**Air-operated quick tool changer for small robots, robot side**

**Who needs it and why**
- Integrators of 5 kg robots want the robot to swap grippers by itself, with nobody in the cell.
- This unit stays on the wrist. Each tool carries a plain mating plate with no moving parts. That plate is a separate job and will be drawn to match this unit.

**What it must do**
- Carry tool and load up to the robot's rated 5 kg.
- Keep hold of the tool through an emergency stop: 50 Nm of bending or 50 Nm of torque.
- Keep hold of a hanging 5 kg tool if the air supply fails.
- Pass six separate air lines to the tool, each 80 l/min of free air at 6 bar.
- Make two changes a minute, up to 400,000 a year.

**What it must fit**
- Robot flange ISO 9409-1-31.5-4-M5: 20 H7 locating bore, four M5 threads on a 31.5 mm circle, and a 5 H7 dowel hole on that circle midway between two threads.
- M5 hose fittings, all from the sides.
- Our add-on modules on three sides: four M3 threads each, 24 mm across by 12 mm along the axis.

**Size and mass**
- Inside a 65 mm circle about the wrist axis, fittings aside.
- No more than 30 mm between robot flange and tool plate; it may reach a further 15 mm into the plate.
- At most 300 g.

**Surroundings**
- Dry factory hall, 10 to 50 °C.
- Dry, filtered air at 6 to 10 bar. The cell's valves shut off the tool air before a change.
- No electrical supply at the wrist.

**Making it**
- 500 a year, in our own precision machine shop.
- No moulds or dies will be bought for this product.
- One fitter assembles each unit with hand tools.

## Design

**What has to be held**

The weight is the easy case: 5 kg pulls with 50 N. The emergency stop sizes the lock. If a 50 Nm moment tips the plate about one edge of a 48 mm square face, a catch 8.25 mm beyond the axis works on a lever of 32.25 mm and sees 50,000 / 32.25 = 1,550 N. The third case is no air at all, with the tool still hanging.

I look at two kinds of catch. Hooks swung by a rod bear over a wide face, but each needs a pivot and has to be matched to the others by one fitter. Balls pushed outward by a cam are bought to size and need no adjusting, and the tool plate needs only hollows. I take balls, and accept that they touch at a point.

**Getting a lock between four screws**

The flange fixes the screws. Their heads need 9 mm counterbores, which come within 11.25 mm of the axis, so whatever enters the tool can be about 22 mm across at its foot. I make the nose 20 mm, with a 22 mm collar at the root, and let it reach 11.5 mm beyond the coupling face.

Four 8 mm balls sit in it, one facing each flat. Released, their centres are 5.9 mm from the axis and 8.3 mm from each other, so they just clear. Balls of 10 mm would have to draw in to 5 mm, where four would be 7.1 mm apart and even three only 8.7 mm. Both clash.

The balls travel 2.6 mm. A single 12° cone would need 2.6 / tan 12° = 12 mm of stroke, too much in this height. So the cam has three parts:

- a 50° ramp that throws the balls out quickly;
- a cylindrical land 7.7 mm across and 0.9 mm long;
- a 12° taper that wedges them.

That takes 7 mm of stroke. Seats 24.5 mm across the balls stop the piston 1.1 mm short of its end, which leaves room for wear. With no tool on, the balls reach 25 mm across, and narrowed mouths in the nose keep them in.

**Air to lock, a spring for when it fails**

The cylinder lies behind the nose, inside the screw circle. Its bore is 20 mm, because the 24 mm seat of its front seal already comes within 1 mm of the screw holes. At 6 bar, closing gives 314 mm² × 0.6 = 188 N. Opening acts round a 10 mm rod and gives 236 × 0.6 = 141 N.

A spring that does all the locking would save one air line. To match what I get from air and spring together, it would need 218 N. Even a 23 mm bore, with hardly any wall left, opens with only 202 N. With air alone, nothing would hold the piston forward when the supply fails. I use air both ways plus a light spring: 1 mm wire, 7 mm across, 16 working coils, about 2.95 N/mm. It gives 30 N with a tool on and 47 N released, which leaves 94 N to open.

With ball contact near 45°, the 50 N weight presses the balls inward with about 50 N. The taper turns that into 50 × tan 12° = 11 N on the piston, against 30 N. If a harder jolt drives the piston back, the balls reach the land, which cannot push it further. They still stand out 1.85 mm, so the tool hangs loose by some tenths but stays on.

The taper angle also has to suit the bending of an emergency stop. With a friction of 0.1 (about 6°), 1,550 N pushes the piston back with 1,550 × tan 6° = 160 N, against 218 N. Shared by lever over all four balls, the pull totals 1,970 N, which gives 207 N: too close until the friction is measured. A 20° taper would give about 490 N and let go of its wedge. A 6° taper would risk sticking.

**Steel where the balls press, aluminium elsewhere**

At 6 bar, each locking presses a ball on the cam with about 150 N, or some 3.6 GPa at the point of contact; at 10 bar it is 4.2 GPa. The piston, rod and cam are therefore one piece of 100Cr6, hardened through to 60 HRC; a thin case would be crushed.

The ball holder is one piece too, nose and flange together, in nitriding steel 31CrMoV9. The four M5 screws pass through it, so pull runs from balls to nose to screw heads with no thread of the body in the path. The lip in front of a ball bore is 2.45 mm high. As a built-in beam under 1,550 N it sees roughly 370 MPa. Torque of 50 Nm puts 50,000 / 4 / 8.25 = 1,515 N on each ball, and the posts between the bores, with the whole moment put on their thinnest section (about 10 mm³), see at most 1,515 × 4.05 / 10 = 610 MPa. The core of this steel yields at around 800.

The body holds about 29 cm³. In steel it would weigh 227 g and break the mass limit; in 6061-T6 it weighs 78 g.

The coupling face is dished 0.3 mm inside a 45.5 mm circle, so the plate lands on the outer rim, where it resists tipping best.

**Six air lines across two joints**

Three flats carry two M5 ports each, between the module threads. Each port meets a straight 2.5 mm drilling that needs no plug. It crosses from body to holder inside a 3 × 1.5 O-ring and ends inside a 2.84 × 2.62 face seal that stands 0.3 mm above the rim. I put the face seals here and not on the tools, so there is one set to inspect. NBR suits the air and the temperature.

The fourth flat takes the two lock ports. Their drillings reach the cylinder at its floor and at its mouth, which I widen to 21 mm so that the piston seal doesn't rub over the hole there as it goes in.

**Making and assembling**

With no dies or moulds, everything I make except the coiled spring is turned from bar. Body and holder are then milled and drilled. The body's cylinder and the recess for the holder are bored in one chucking, so cylinder and nose share an axis. The holder is nitrided, which hardly moves the ball bores, then ground on nose, boss and rod guide. Balls, O-rings, screws, dowel, spring pins and locking ring are bought.

Two 3 mm spring pins go into the body first, then the cylinder seal and duct seals. The holder gets its rod seal, four greased balls through the 11 mm opening, and the piston from behind, which keeps the balls in and then takes its own seal. This group goes onto the pins, and two M3 screws from behind hold it down on its seals. Only then does the spring go in, through the spigot, under a small closure and a DIN 472 ring. Fitted earlier, it would lift the piston out of its bore. The face seals are glued in.

**Against the brief**

- **5 kg carried:** met; 50 N against the 600 N or so that draws the plate in.
- **50 Nm bending and torque:** the steel stays below yield in the nose, but the whole lock is to be tested. Full torque also presses all four balls inward and drives the piston back to the land (4 × 1,515 × tan 6° = 640 N against 218 N), where the tool stays on but sits loose; torque pins to the tool plate must be added. At 1,550 N the ball contact works out at about 8 GPa, twice what ball bearings allow at rest, which will leave a small mark on the cam; it needs hollow ball tracks to spread the load. Screw friction carries about 4 × 6,000 N × 0.1 × 15.75 mm = 38 Nm of torque; pins and dowel take the rest.
- **Air failure:** met by the land, which cannot push the piston back. Hanging straight down, the weight gives 11 N against 30 N. The squeezed face seals push too, and they or a tool held out sideways may drive the piston back to the land. The tool then stays on but sits loose; how often, and at what seal force, is to be tested.
- **Six lines at 80 l/min:** 39 m/s in 2.5 mm, or 0.06 bar per velocity head. Flow to be tested.
- **Two changes a minute, 400,000 a year:** to be tested. The spring reaches about 900 MPa each time, so it is shot-peened.
- **Flange, fittings, modules:** holes and threads are as asked, but a module must leave the middle of its side open for the hose fittings; whether the present ones do is still to be asked.
- **Size:** met; 56 mm over the corners (of 65), 25 mm thick (of 30), 11.5 mm into the plate (of 15).
- **Mass:** met; about 240 g of 300 g, with mounting screws and dowel.
- **Temperature:** met; NBR serves from about −30 to 100 °C, and 10 to 50 °C is asked.
- **Air at 10 bar:** met; the thinnest cylinder wall, 1 mm at the front seal, sees 1 MPa × 12 / 1 = 12 MPa of about 240.
- **500 a year in our shop:** not shown; machine hours and heat treatment are to be planned.
- **No electrics, no moulds or dies, hand assembly:** met.

Some weak spots stay open. With friction taken at a cautious 8° here, the lock draws the plate in with about 218 / tan 20° = 600 N, so the faces stay shut only to 600 × 24 mm = 14 Nm, less what the face seals and the air inside them push back. Above that the balls hold the tool, but air may leak; the buyer must say if that is allowed. No separate pins take torque at the tool, so the seats wear instead. The ducts have no check valves and rely on the cell's valves. A finger in the nose opening can be pinched, so the unit belongs inside the guarded cell, and the manual must have the lock vented before hands go near.

design.py (build123d, millimetres) builds the pieces and their assembly, and ends with product, the parts list, where each made piece names the folder of its shop programs. Its other words: bodies: what moves as one, the first standing still; joins: how the copies of a body hold; joints: a tree, each at 0 in the pose drawn; holds_by: the pair that keeps a setting, or hand, or load; flexible: thin and springy; stops: copies that meet at the end of a range; followers: pushed along until they touch; springs: their two ends; order: each copy with the way it comes from, and how far; show: about six seconds of the product at work; stands: false if it is held, hung or bolted down; mounted: what a wall, door or bench holds; hosted: borne by the machine named in part_of; pushed: stays until it is moved on; part_of: the larger machine; carries: the load of its use; yearly: how many are made in a year; spec: the ratings, loads, sizes and flows of such a product.

FILE: design.py
"""Pneumatic robot tool changer, robot side, 5 kg class, drawn closed with no tool on."""
from math import cos, radians, sin, tan

from build123d import *


# Outline. The made pieces share one axis, z, with heights counted from the robot face toward the tool.
FLATS, CORNER_D, FACE_Z, SEAM_Z = 48, 56, 25, 19.5
BODY_Z = SEAM_Z - 0.1  # the holder seats on its boss, so the seam stays just open
EDGE, CHAMFER = 0.2, 0.5
LEAD, LEAD_ANGLE = 0.8, 20  # lead-ins for O-rings
POINT_ANGLE = 140  # floors of drilled holes

# Robot face, ISO 9409-1-31.5-4-M5
BOLT_CIRCLE, SCREW_BORE, DOWEL_D = 31.5, 9, 5
DOWEL_FIT, DOWEL_CLEAR = 6, 5.2  # the dowel fits the body over this length and passes freely through the rest
SPIGOT_D, SPIGOT_L = 20, 3.5  # h7
SCREW_HOLE, SCREW_L, DOWEL_L, DOWEL_OUT = 5.5, 25, 30, 6
MOUNTING_SCREW = 5, SCREW_L, 8.5, 4  # ISO 4762: thread, length, head, key

# Coupling face. The tool plate has no pins: its four ball seats set its angle and take the torque.
DISH_D, DISH_Z, DISH_ANGLE = 45.5, 24.7, 10
NOSE_D, NOSE_Z, NOSE_BORE, NOSE_ROUND = 20, 36.5, 11, 1
COLLAR_D, COLLAR_Z, ROOT_ROUND = 22, 26, 0.5
SEAL_CIRCLE, SEAL_ANGLE, SEAL_POCKET, SEAL_PROUD = 37, 15, 8, 0.3  # the pockets grip and back the rings, 2 deep
SEAL_BORE, SEAL_CORD = 2.84, 2.62
SEAL_Z = FACE_Z + SEAL_PROUD - SEAL_CORD
PIN_D, PIN_CIRCLE, PIN_ANGLES = 3, 50, (129, 305)  # the first is set aside to clear a module thread
PIN_L, PIN_Z = 10, 13.5  # spring pins guide the holder onto its seals and take the torque
PUNCH_HOLE = 2.5  # each pin stands on the step of this hole, and is driven out through it

# Two thread-locked M3 screws from behind hold the holder down on its seals
TIE_CIRCLE, TIE_D, TIE_L, TIE_HOLE, TIE_BORE, TIE_Z = 29.5, 3, 16, 3.4, 6, 4.5
TIE_CORE, TIE_THREAD, TIE_DEPTH = 2.5, 4.5, 5.3  # the tap goes three pitches past the screw's tip
HOLDER_SCREW = TIE_D, TIE_L, 5.5, 2.5  # ISO 4762

# Flats: M5 air ports and M3 threads for add-on modules
AIR_FLATS, LOCK_FLAT = (0, 90, 180), 270
PORT_D, PORT_CORE, PORT_PITCH, PORT_Z = 5, 4.2, 12, 9.3
MODULE_D, MODULE_CORE, MODULE_PITCH, MODULE_ZS = 3, 2.5, 24, (3, 15)
PORT_THREAD, MODULE_THREAD, CORE_DEPTH = 6.5, 6, 8  # to the tap's tip; a port has 4.5 of full thread
CLOSE_Z, OPEN_Z, FEED_D, FEED_DEPTH = 2.7, 14.8, 1.5, 17.5  # drillings to the cylinder's floor and mouth
PORT_INSET = 1.3  # their ports lie further in, so that a fitting's gasket has a full seat
DUCT_D, DUCT_POCKET = 2.5, 6.3

# Cylinder; its O-rings have 1.5 cord
RECESS_D, SEAT_Z, BOSS_D, BOSS_EDGE = 44.5, 17.5, 44.45, 0.3  # the holder's centring boss covers all seals
BORE_D, FLOOR_Z, STROKE = 20, 3, 7
ENTRY_D, ENTRY_Z, ENTRY_ANGLE = 21, 13.5, 30  # the mouth is wider than the piston seal, which so clears the drilling
CORD, GROOVE_W, DUCT_SEAL, CYLINDER_SEAL = 1.5, 2, 3, 21
GASKET_D, GASKET_DEPTH = 24, 1.15  # seat of the cylinder seal; the duct seals lie as deep
GUIDE_D, GUIDE_Z, ROD_GROOVE_D, ROD_GROOVE_Z = 10, 25.5, 12.6, 16  # both sliding seals are squeezed 12%, so that the spring moves them
PISTON_D, PISTON_L, PISTON_GROOVE_D, ROD_D = 19.7, 3.8, 17.35, 9.95  # the rod guides; the rim runs clear of the bore
STOP_D, PAD_L = 16, 0.4  # end stops that leave a ring of room for the air
RELIEF_D, RELIEF_W = 9.6, 1  # grinding relief at the rod's root
PAD_Z = FLOOR_Z + STROKE
PISTON_Z = PAD_Z + PAD_L
STOP_Z = PISTON_Z + PISTON_L
PISTON_GROOVE_Z = PISTON_Z + (PISTON_L - GROOVE_W) / 2

# Ball lock: tip, ramp, a cylindrical land that holds without air, and the locking taper.
# The taper spreads the balls from 23.7 to 25. In a tool plate they meet their seats first: the piston stalls
# RESERVE short of its stop, keeps them wedged and follows wear. Only with no tool on does it reach the stop.
BALL_D, BALL_Z, TIP_D, TIP_Z = 8, 30, 4, 35.5
SEAT_SPAN = 24.5  # across the balls in the seats of a new tool plate
BALL_BORE, BALL_PLAY, MOUTH_ANGLE = 8.1, 0.2, 14
LAND_D, LAND_L, TAPER_Z, TAPER_ANGLE, RAMP_ANGLE = 7.7, 0.9, 32.6, 12, 50
RAMP_Z = TAPER_Z + LAND_L + (LAND_D - TIP_D) / 2 / tan(radians(RAMP_ANGLE))
ROD_Z = TAPER_Z - (ROD_D - LAND_D) / 2 / tan(radians(TAPER_ANGLE))
BALL_OUT = LAND_D / 2 + (TAPER_Z - BALL_Z) * tan(radians(TAPER_ANGLE)) + BALL_D / 2 / cos(radians(TAPER_ANGLE))
BALL_IN = TIP_D / 2 + (RAMP_Z - STROKE - BALL_Z) * tan(radians(RAMP_ANGLE)) + BALL_D / 2 / cos(radians(RAMP_ANGLE))
BALL_SEATED = (SEAT_SPAN - BALL_D) / 2
RESERVE = (BALL_OUT - BALL_SEATED) / tan(radians(TAPER_ANGLE))
MOUTH_APEX = BALL_OUT + BALL_PLAY + BALL_D / 2 / sin(radians(MOUTH_ANGLE))  # the cone that keeps a ball in
MOUTH_START = MOUTH_APEX - BALL_BORE / 2 / tan(radians(MOUTH_ANGLE))

# Closure in the spigot, behind a DIN 472 ring for a 16 bore. The spring goes in here last, since it would
# lift the piston out of its bore while the holder is fitted, and it is renewed here without opening the lock.
RING_BORE, RING_D, RING_T, RING_GROOVE_W, RING_Z = 16, 16.8, 1, 1.1, -2.3
PLUG_BORE, PLUG_PLAY, SHOULDER_Z = 13, 0.1, -0.2
PLUG_HEAD, PLUG_END, PLUG_GROOVE_D, PLUG_GROOVE_Z = 1, 2.9, 10.5, 0.25
PLUG_Z = RING_Z + RING_T

# Closing spring, shot-peened for millions of changes: 30 N on a tool, 36 N at the land, 47 N and 890 N/mm2 released.
# Without air it brings the land under the balls before the face seals touch the tool plate, and keeps it there.
SPRING_D, SPRING_WIRE, SPRING_COILS, SPRING_FREE = 7, 1, 16, 37.5
SPRING_POCKET, SPRING_Z, POCKET_DEPTH = 7.3, -0.5, 18
SPRING_L = PAD_Z + POCKET_DEPTH - SPRING_Z + 0.05  # its end centres itself in the drill's cone


def polar(diameter, angle):
    return diameter / 2 * cos(radians(angle)), diameter / 2 * sin(radians(angle))


SCREWS = [polar(BOLT_CIRCLE, 45 + 90 * i) for i in range(4)]
DOWEL = polar(BOLT_CIRCLE, LOCK_FLAT)
PINS = [polar(PIN_CIRCLE, a) for a in PIN_ANGLES]
TIES = [polar(TIE_CIRCLE, a) for a in (0, 180)]
DUCTS = [polar(SEAL_CIRCLE, a + side * SEAL_ANGLE) for a in AIR_FLATS for side in (-1, 1)]
BALL_ANGLES = (*AIR_FLATS, LOCK_FLAT)
# On a flat: across it from its middle, and height
PORTS = [(side * PORT_PITCH / 2, PORT_Z) for side in (-1, 1)]
MODULE_HOLES = [(side * MODULE_PITCH / 2, z) for z in MODULE_ZS for side in (-1, 1)]
FEEDS = [(-PORT_PITCH / 2, CLOSE_Z), (PORT_PITCH / 2, OPEN_Z)]
LOCK_PORTS = [(x, z + way * PORT_INSET) for (x, z), way in zip(FEEDS, (1, -1))]
DUCT_DEPTH = SEAT_Z - PORT_Z + DUCT_D / 2
PIN_DEPTH = BODY_Z - PIN_Z
ENTRY_L = (ENTRY_D - BORE_D) / 2 / tan(radians(ENTRY_ANGLE))
LEAD_R = LEAD * tan(radians(LEAD_ANGLE))
DISH_FLOOR_D = DISH_D - 2 * (FACE_Z - DISH_Z) / tan(radians(DISH_ANGLE))
UP = (Align.CENTER, Align.CENTER, Align.MIN)
DOWN = (Align.CENTER, Align.CENTER, Align.MAX)


def side_plane(angle, distance):
    """A plane that faces outward at this angle, with y along the axis."""
    return Plane((*polar(2 * distance, angle), 0), x_dir=polar(2, angle + 90), z_dir=polar(2, angle))


def point_length(d):
    return d / 2 / tan(radians(POINT_ANGLE / 2))


def drill(d, depth):
    """A blind hole with the drill's point, at each current location."""
    Cylinder(d / 2, depth, align=DOWN, mode=Mode.SUBTRACT)
    with Locations((0, 0, -depth)):
        Cone(0, d / 2, point_length(d), align=DOWN, mode=Mode.SUBTRACT)


def cut_round(d, z0, z1, at=((0, 0),)):
    """Bores, grooves and pockets parallel to the axis."""
    with Locations([(x, y, z0) for x, y in at]):
        Cylinder(d / 2, z1 - z0, align=UP, mode=Mode.SUBTRACT)


def rims(part, d, *heights):
    """The circular edges of one diameter at these heights."""
    circles = part.edges().filter_by(GeomType.CIRCLE)
    return [e for e in circles if abs(2 * e.radius - d) < 0.001 and any(abs(e.arc_center.Z - z) < 0.001 for z in heights)]


# Half sections as (radius, height)
CYLINDER_BORE = [
    (RECESS_D / 2 + BOSS_EDGE, BODY_Z), (RECESS_D / 2, BODY_Z - BOSS_EDGE), (RECESS_D / 2, SEAT_Z),
    (GASKET_D / 2, SEAT_Z), (GASKET_D / 2, SEAT_Z - GASKET_DEPTH),
    (ENTRY_D / 2, SEAT_Z - GASKET_DEPTH), (ENTRY_D / 2, ENTRY_Z + ENTRY_L), (BORE_D / 2, ENTRY_Z), (BORE_D / 2, FLOOR_Z)]
CLOSURE_BORE = [
    (RING_BORE / 2 + EDGE, -SPIGOT_L), (RING_BORE / 2, EDGE - SPIGOT_L), (RING_BORE / 2, SHOULDER_Z),
    (PLUG_BORE / 2 + LEAD_R, SHOULDER_Z), (PLUG_BORE / 2, SHOULDER_Z + LEAD), (PLUG_BORE / 2, FLOOR_Z)]
CAM = [
    (TIP_D / 2 - EDGE, TIP_Z), (TIP_D / 2, TIP_Z - EDGE), (TIP_D / 2, RAMP_Z),
    (LAND_D / 2, TAPER_Z + LAND_L), (LAND_D / 2, TAPER_Z), (ROD_D / 2, ROD_Z), (ROD_D / 2, STOP_Z + RELIEF_W)]


def make_body():
    with BuildPart() as body:
        Cylinder(CORNER_D / 2, BODY_Z, align=UP)
        Cylinder(SPIGOT_D / 2, SPIGOT_L, align=DOWN)
        chamfer(rims(body, CORNER_D, 0, BODY_Z), EDGE)
        chamfer(rims(body, SPIGOT_D, -SPIGOT_L), CHAMFER)
        Box(FLATS, FLATS, 2 * FACE_Z, mode=Mode.INTERSECT)
        with BuildSketch(Plane.XZ):
            Polygon((0, BODY_Z), *CYLINDER_BORE, *CLOSURE_BORE[::-1], (0, -SPIGOT_L), align=None)
        revolve(axis=Axis.Z, mode=Mode.SUBTRACT)
        cut_round(RING_D, RING_Z, RING_Z + RING_GROOVE_W)
        cut_round(SCREW_HOLE, 0, SEAT_Z, SCREWS)
        cut_round(DOWEL_D, 0, SEAT_Z, [DOWEL])  # H7
        with Locations((*DOWEL, SEAT_Z)):
            drill(DOWEL_CLEAR, SEAT_Z - DOWEL_FIT)
        cut_round(TIE_HOLE, TIE_Z, SEAT_Z, TIES)
        cut_round(TIE_BORE, 0, TIE_Z, TIES)
        cut_round(DUCT_POCKET, SEAT_Z - GASKET_DEPTH, SEAT_Z, DUCTS)
        with Locations([(x, y, SEAT_Z) for x, y in DUCTS]):
            drill(DUCT_D, DUCT_DEPTH)
        with Locations([(x, y, BODY_Z) for x, y in PINS]):
            drill(PIN_D, PIN_DEPTH)
        cut_round(PUNCH_HOLE, 0, BODY_Z, PINS)
        with Locations([side_plane(a, FLATS / 2) for a in AIR_FLATS]):
            with Locations(PORTS):
                Hole(PORT_D / 2, PORT_THREAD)
                drill(PORT_CORE, CORE_DEPTH)
            with Locations(MODULE_HOLES):
                Hole(MODULE_D / 2, MODULE_THREAD)
                drill(MODULE_CORE, CORE_DEPTH)
        with Locations(side_plane(LOCK_FLAT, FLATS / 2)):
            with Locations(LOCK_PORTS):
                Hole(PORT_D / 2, PORT_THREAD)
                Hole(PORT_CORE / 2, CORE_DEPTH)
            with Locations(FEEDS):
                drill(FEED_D, FEED_DEPTH)
    return body.part


def make_ball_holder():
    with BuildPart() as holder:
        with BuildSketch(Plane.XZ):
            Polygon(
                (GUIDE_D / 2, STOP_Z), (STOP_D / 2, STOP_Z), (STOP_D / 2, SEAT_Z), (BOSS_D / 2, SEAT_Z),
                (BOSS_D / 2, SEAM_Z), (CORNER_D / 2, SEAM_Z), (CORNER_D / 2, FACE_Z), (DISH_D / 2, FACE_Z),
                (DISH_FLOOR_D / 2, DISH_Z), (COLLAR_D / 2, DISH_Z), (COLLAR_D / 2, COLLAR_Z), (NOSE_D / 2, COLLAR_Z),
                (NOSE_D / 2, NOSE_Z), (NOSE_BORE / 2, NOSE_Z), (NOSE_BORE / 2, GUIDE_Z),
                (GUIDE_D / 2, GUIDE_Z - CHAMFER), align=None)
        revolve(axis=Axis.Z)
        fillet(rims(holder, NOSE_D, NOSE_Z), NOSE_ROUND)
        fillet(rims(holder, COLLAR_D, DISH_Z), ROOT_ROUND)
        chamfer(rims(holder, BOSS_D, SEAT_Z), BOSS_EDGE)
        chamfer(rims(holder, COLLAR_D, COLLAR_Z) + rims(holder, GUIDE_D, STOP_Z), CHAMFER)
        chamfer(rims(holder, CORNER_D, SEAM_Z, FACE_Z) + rims(holder, STOP_D, STOP_Z) + rims(holder, NOSE_BORE, NOSE_Z), EDGE)
        Box(FLATS, FLATS, NOSE_Z, align=UP, mode=Mode.INTERSECT)
        cut_round(ROD_GROOVE_D, ROD_GROOVE_Z, ROD_GROOVE_Z + GROOVE_W)
        cut_round(SCREW_HOLE, SEAT_Z, SEAM_Z, SCREWS)
        cut_round(SCREW_BORE, SEAM_Z, FACE_Z, SCREWS)
        cut_round(DOWEL_CLEAR, SEAT_Z, FACE_Z, [DOWEL])
        cut_round(TIE_D, SEAT_Z, SEAT_Z + TIE_THREAD, TIES)
        with Locations(-Plane.XY.offset(SEAT_Z)), Locations(TIES):
            drill(TIE_CORE, TIE_DEPTH)
        cut_round(PIN_D, SEAM_Z, FACE_Z, PINS)
        cut_round(DUCT_D, SEAT_Z, SEAL_Z, DUCTS)
        cut_round(SEAL_POCKET, SEAL_Z, FACE_Z, DUCTS)
        with Locations([side_plane(a, MOUTH_START) for a in BALL_ANGLES]), Locations((0, BALL_Z)):
            Cylinder(BALL_BORE / 2, MOUTH_START, align=DOWN, mode=Mode.SUBTRACT)
            Cone(BALL_BORE / 2, 0, MOUTH_APEX - MOUTH_START, align=UP, mode=Mode.SUBTRACT)
    return holder.part


def make_piston():
    with BuildPart() as piston:
        with BuildSketch(Plane.XZ):
            Polygon(
                (0, TIP_Z), *CAM, (RELIEF_D / 2, STOP_Z + RELIEF_W), (RELIEF_D / 2, STOP_Z), (PISTON_D / 2, STOP_Z),
                (PISTON_D / 2, PISTON_Z), (STOP_D / 2, PISTON_Z), (STOP_D / 2, PAD_Z), (0, PAD_Z), align=None)
            with Locations((PISTON_GROOVE_D / 2, PISTON_GROOVE_Z)):
                Rectangle(GROOVE_W, GROOVE_W, align=Align.MIN, mode=Mode.SUBTRACT)
        revolve(axis=Axis.Z)
        chamfer(rims(piston, PISTON_D, PISTON_Z, STOP_Z), EDGE)
        with Locations(-Plane.XY.offset(PAD_Z)):
            drill(SPRING_POCKET, POCKET_DEPTH)
    return piston.part


def make_closure():
    head_d, stem_d = RING_BORE - PLUG_PLAY, PLUG_BORE - PLUG_PLAY
    with BuildPart() as closure:
        with BuildSketch(Plane.XZ):
            Polygon(
                (0, PLUG_Z), (head_d / 2, PLUG_Z), (head_d / 2, PLUG_Z + PLUG_HEAD), (stem_d / 2, PLUG_Z + PLUG_HEAD),
                (stem_d / 2, PLUG_END), (0, PLUG_END), align=None)
            with Locations((PLUG_GROOVE_D / 2, PLUG_GROOVE_Z)):
                Rectangle(GROOVE_W, GROOVE_W, align=Align.MIN, mode=Mode.SUBTRACT)
        revolve(axis=Axis.Z)
        chamfer(rims(closure, stem_d, PLUG_END) + rims(closure, head_d, PLUG_Z + PLUG_HEAD), EDGE)
        cut_round(SPRING_POCKET, SPRING_Z, PLUG_END)
    return closure.part


def make_spring():
    with BuildPart() as spring:
        Cylinder(SPRING_D / 2, SPRING_L, align=UP)
        Hole(SPRING_D / 2 - SPRING_WIRE)
    return spring.part


def make_ball():
    with BuildPart() as ball:
        Sphere(BALL_D / 2)
    return ball.part


def make_o_ring(bore, cord):
    with BuildPart() as ring:
        Torus((bore + cord) / 2, cord / 2)
    return ring.part


def make_seated_ring(inner_d, outer_d):
    return make_o_ring((inner_d + outer_d) / 2 - CORD, CORD)


def make_screw(d, length, head_d, key):
    with BuildPart() as screw:
        Cylinder(head_d / 2, d, align=UP)
        Cylinder(d / 2, length, align=DOWN)
        chamfer(rims(screw, head_d, d) + rims(screw, d, -length), d / 10)
        with BuildSketch(Plane.XY.offset(d)):
            RegularPolygon(key / 2, 6, major_radius=False, rotation=30)
        extrude(amount=-0.55 * d, mode=Mode.SUBTRACT)
    return screw.part


def make_dowel():
    with BuildPart() as dowel:
        Cylinder(DOWEL_D / 2, DOWEL_L, align=UP)
        chamfer(rims(dowel, DOWEL_D, 0, DOWEL_L), CHAMFER)
    return dowel.part


def make_spring_pin():
    wall = 0.55
    with BuildPart() as pin:
        Cylinder(PIN_D / 2, PIN_L, align=UP)
        chamfer(rims(pin, PIN_D, 0, PIN_L), EDGE)
        Hole(PIN_D / 2 - wall)
    return pin.part


def make_locking_ring():
    back, thin, lug_d, eye_d, lug_angle = 2, 1, 3.8, 1.7, 24  # DIN 472 16 x 1 as fitted, with round lugs
    lugs = [polar(RING_D - lug_d, 90 + side * lug_angle) for side in (-1, 1)]
    with BuildPart() as ring:
        with BuildSketch():
            Circle(RING_D / 2)
            with Locations((0, (back - thin) / 2)):
                Circle((RING_D - back - thin) / 2, mode=Mode.SUBTRACT)
            Polygon((0, 0), polar(2 * RING_D, 90 - lug_angle), polar(2 * RING_D, 90 + lug_angle), align=None, mode=Mode.SUBTRACT)
            with Locations(lugs):
                Circle(lug_d / 2)
                Circle(eye_d / 2, mode=Mode.SUBTRACT)
        extrude(amount=RING_T)
    return ring.part


UNIT = Location((0, 0, FLATS / 2), (90, 0, 0))


def at(x, y, z):
    return UNIT * Pos(x, y, z)


def place(x, y, z):
    return list(at(x, y, z).position)


def outward(angle, length=1):
    x, y = polar(2 * length, angle)
    return [x, 0, y]


if __name__ == "__main__":
    ball, pin = make_ball(), make_spring_pin()
    screw, holder_screw = make_screw(*MOUNTING_SCREW), make_screw(*HOLDER_SCREW)
    face_seal, duct_seal = make_o_ring(SEAL_BORE, SEAL_CORD), make_o_ring(DUCT_SEAL, CORD)
    assembly = Compound(children=[
        UNIT * make_body(),  # Body-1
        UNIT * make_ball_holder(),  # Ball holder-1
        UNIT * make_piston(),  # Piston-1
        UNIT * make_closure(),  # Closure-1
        at(0, 0, SPRING_Z) * make_spring(),  # Spring-1
        at(0, 0, RING_Z) * make_locking_ring(),  # Locking ring-1
        *[at(*polar(2 * BALL_OUT, a), BALL_Z) * ball for a in BALL_ANGLES],  # Ball
        *[at(x, y, SEAL_Z + SEAL_CORD / 2) * face_seal for x, y in DUCTS],  # Face seal
        *[at(x, y, SEAT_Z - GASKET_DEPTH / 2) * duct_seal for x, y in DUCTS],  # Duct seal
        at(0, 0, PISTON_GROOVE_Z + GROOVE_W / 2) * make_seated_ring(PISTON_GROOVE_D, BORE_D),  # Piston seal-1
        at(0, 0, ROD_GROOVE_Z + GROOVE_W / 2) * make_seated_ring(ROD_D, ROD_GROOVE_D),  # Rod seal-1
        at(0, 0, SEAT_Z - GASKET_DEPTH / 2) * make_o_ring(CYLINDER_SEAL, CORD),  # Cylinder seal-1
        at(0, 0, PLUG_GROOVE_Z + GROOVE_W / 2) * make_seated_ring(PLUG_GROOVE_D, PLUG_BORE),  # Closure seal-1
        *[at(x, y, PIN_Z) * pin for x, y in PINS],  # Spring pin
        *[at(x, y, TIE_Z) * Rot(180, 0, 0) * holder_screw for x, y in TIES],  # Holder screw
        *[at(x, y, SEAM_Z) * screw for x, y in SCREWS],  # Mounting screw
        at(*DOWEL, -DOWEL_OUT) * make_dowel(),  # Dowel-1
    ])


def copies(name, count):
    return [f"{name}-{i + 1}" for i in range(count)]


def o_ring(size):
    return {"bought": f"ORING {size}", "material": "rubber NBR", "finish": "black rubber"}


FRONT, REAR, TOP = [0, -1, 0], [0, 1, 0], 90
MOMENT = 50000  # rated bending and torque, N mm
BALLS = list(zip(copies("ball", 4), copies("Ball", 4), BALL_ANGLES))
PORT_MOUTHS = [side_plane(a, FLATS / 2 - 1).from_local_coords(port) for a in AIR_FLATS for port in PORTS]
LOCK_MOUTHS = [side_plane(LOCK_FLAT, FLATS / 2 - 1).from_local_coords(port) for port in LOCK_PORTS]
CHAMBERS = [(0, (STOP_D + BORE_D) / 4, z) for z in (FLOOR_Z + STROKE / 2, (STOP_Z + SEAT_Z) / 2)]

product = {
    "name": "Pneumatic robot tool changer, robot side, 5 kg",
    "yearly": 500,
    "part_of": "industrial robot",
    "stands": False,
    "mounted": ["Body-1", "Dowel-1", *copies("Mounting screw", 4)],
    "pieces": {
        "Body": {"folder": "body", "material": "aluminium 6061-T6", "finish": "black anodised aluminium"},
        "Ball holder": {"folder": "ball_holder", "material": "nitriding steel 31CrMoV9", "finish": "blackened steel"},
        "Piston": {"folder": "piston", "material": "bearing steel 100Cr6", "finish": "blackened steel"},
        "Closure": {"folder": "closure", "material": "aluminium 6061-T6", "finish": "black anodised aluminium"},
        "Spring": {"folder": "spring", "material": "spring steel", "finish": "blackened steel"},  # phosphated
        "Locking ring": {"bought": "retaining ring DIN 472 16x1", "material": "spring steel", "finish": "blackened steel", "flexible": True},
        "Ball": {"bought": "BALL 8", "material": "bearing steel 100Cr6", "finish": "chrome"},  # lapped chrome steel, not plated
        "Face seal": o_ring("2.84x2.62"),
        "Duct seal": o_ring("3x1.5"),
        "Piston seal": o_ring("17x1.5"),
        "Rod seal": o_ring("10x1.5"),
        "Cylinder seal": o_ring("21x1.5"),
        "Closure seal": o_ring("10x1.5"),
        "Spring pin": {"bought": "coiled spring pin ISO 8750 3x10", "material": "spring steel", "finish": "blackened steel"},
        "Holder screw": {"bought": "ISO4762 M3x16", "finish": "zinc steel"},
        "Mounting screw": {"bought": "ISO4762 M5x25", "finish": "zinc steel", "hosted": True},
        "Dowel": {"bought": "ISO2338 5x30", "finish": "steel"},
    },
    "bodies": {"frame": ["Body-1"], "piston": ["Piston-1", "Piston seal-1"], **{body: [copy] for body, copy, _ in BALLS}},
    "joins": [
        *[[pin, piece, "press"] for pin in copies("Spring pin", 2) for piece in ("Body-1", "Ball holder-1")],
        *[[seal, "Ball holder-1", "glue"] for seal in copies("Face seal", 6)],
        ["Locking ring-1", "Body-1", "snap"],  # closed with pliers, it springs into its groove
    ],
    "joints": [
        {"name": "release", "type": "slide", "on": "frame", "moves": "piston", "at": place(0, 0, STOP_Z), "axis": REAR, "range": [0, STROKE]},
        # The balls also roll in their bores; the cam and the tool plate set their place
        *[{"name": body, "type": "slide", "on": "frame", "moves": body, "at": place(*polar(2 * BALL_OUT, a), BALL_Z),
           "axis": outward(a), "range": [BALL_IN - BALL_OUT, BALL_PLAY], "holds_by": "load"} for body, _, a in BALLS],
    ],
    "stops": [
        {"joint": "release", "at": 0, "between": ["Piston-1", "Ball holder-1"]},
        {"joint": "release", "at": STROKE, "between": ["Piston-1", "Body-1"]},
        *[{"joint": body, "at": BALL_PLAY, "between": [copy, "Ball holder-1"]} for body, copy, _ in BALLS],
    ],
    "followers": [{"joint": body, "between": [copy, "Piston-1"], **({"toward": -1} if a == TOP else {"pushed": True})} for body, copy, a in BALLS],
    "springs": [{"copy": "Spring-1", "from": ["frame", place(0, 0, SPRING_Z)], "to": ["piston", place(0, 0, SPRING_Z + SPRING_L)]}],
    "order": [
        {"put": ["Body-1"]},
        {"put": copies("Spring pin", 2), "from": FRONT, "travel": 15},
        {"put": ["Cylinder seal-1", *copies("Duct seal", 6)], "from": FRONT, "travel": 25},
        {"group": "holder", "steps": [
            {"put": ["Ball holder-1"]},
            {"put": ["Rod seal-1"], "from": REAR, "travel": 6},
            *[{"put": [copy], "path": [outward(a, -BALL_OUT), [0, -15, 0]]} for _, copy, a in BALLS],
            {"put": ["Piston-1"], "from": REAR, "travel": 25},  # its cam keeps the greased balls in from here on
            {"put": ["Piston seal-1"], "from": REAR, "travel": 6}]},
        {"put": ["@holder"], "from": FRONT, "travel": 25},
        {"put": copies("Holder screw", 2), "from": REAR, "travel": 25},
        {"put": ["Spring-1"], "from": REAR, "travel": 35},
        {"group": "closure", "steps": [{"put": ["Closure-1"]}, {"put": ["Closure seal-1"], "from": FRONT, "travel": 5}]},
        {"put": ["@closure"], "from": REAR, "travel": 10},
        {"put": ["Locking ring-1"], "from": REAR, "travel": 5},
        {"put": copies("Face seal", 6), "from": FRONT, "travel": 15},
        {"put": ["Dowel-1"], "from": REAR, "travel": 30},  # it is pressed into the robot flange and the unit goes over it
        {"put": copies("Mounting screw", 4), "from": FRONT, "travel": 45},
    ],
    "show": [
        {"move": {"release": STROKE}, "seconds": 2},
        {"move": {body: BALL_IN - BALL_OUT for body, _, a in BALLS if a != TOP}, "seconds": 1.5},
        {"move": {"release": RESERVE}, "seconds": 2},
        {"move": {"release": 0}, "seconds": 0.5},
    ],
    "carries": [{"on": ["Ball holder-1"], "newtons": 50, "way": FRONT}],
    "spec": {
        "size": [FLATS, NOSE_Z + DOWEL_OUT, FLATS],
        "grams": 230,
        "mates": [["Body-1", "robot tool 31.5"], ["Body-1", "M5"], ["Body-1", "M3"]],
        # Locking is the way back to 0, with 188 N of air at 6 bar. Each ball travels 2.5 and is pushed with 150 N
        # once it is on the taper; on the ramp, where it only has to reach its seat, with about 35 N.
        "work": [{"drive": "release", "by": "fluid", "out": "ball-2", "travel": 2.5, "newtons": 150, "rated": 188}],
        "loads": [
            {"in": "Body-1", "bar": 10},
            # bending: the balls share it with the lower rim; all their pull is put on the top bore
            {"on": "Ball holder-1", "newtons": round(2 * MOMENT / (NOSE_D + FLATS)), "way": FRONT, "at": place(0, NOSE_D / 2 - 1, BALL_Z + BALL_BORE / 2)},
            # torque: each ball presses on the side of its bore
            *[{"on": "Ball holder-1", "newtons": round(MOMENT / len(BALLS) / BALL_SEATED), "way": outward(a + 90),
               "at": list((UNIT * side_plane(a, BALL_SEATED).location * Pos(BALL_BORE / 2, BALL_Z)).position)} for a in BALL_ANGLES],
        ],
        "flows": [
            *[{"of": "air", "bar": 10, "in": place(*mouth), "out": place(*duct, DISH_Z), "bore": DUCT_D} for mouth, duct in zip(PORT_MOUTHS, DUCTS)],
            # close and open ports: each ends in its own chamber and vents the way it came
            *[{"of": "air", "bar": 10, "in": place(*mouth), "out": place(*chamber)} for mouth, chamber in zip(LOCK_MOUTHS, CHAMBERS)],
        ],
    },
}
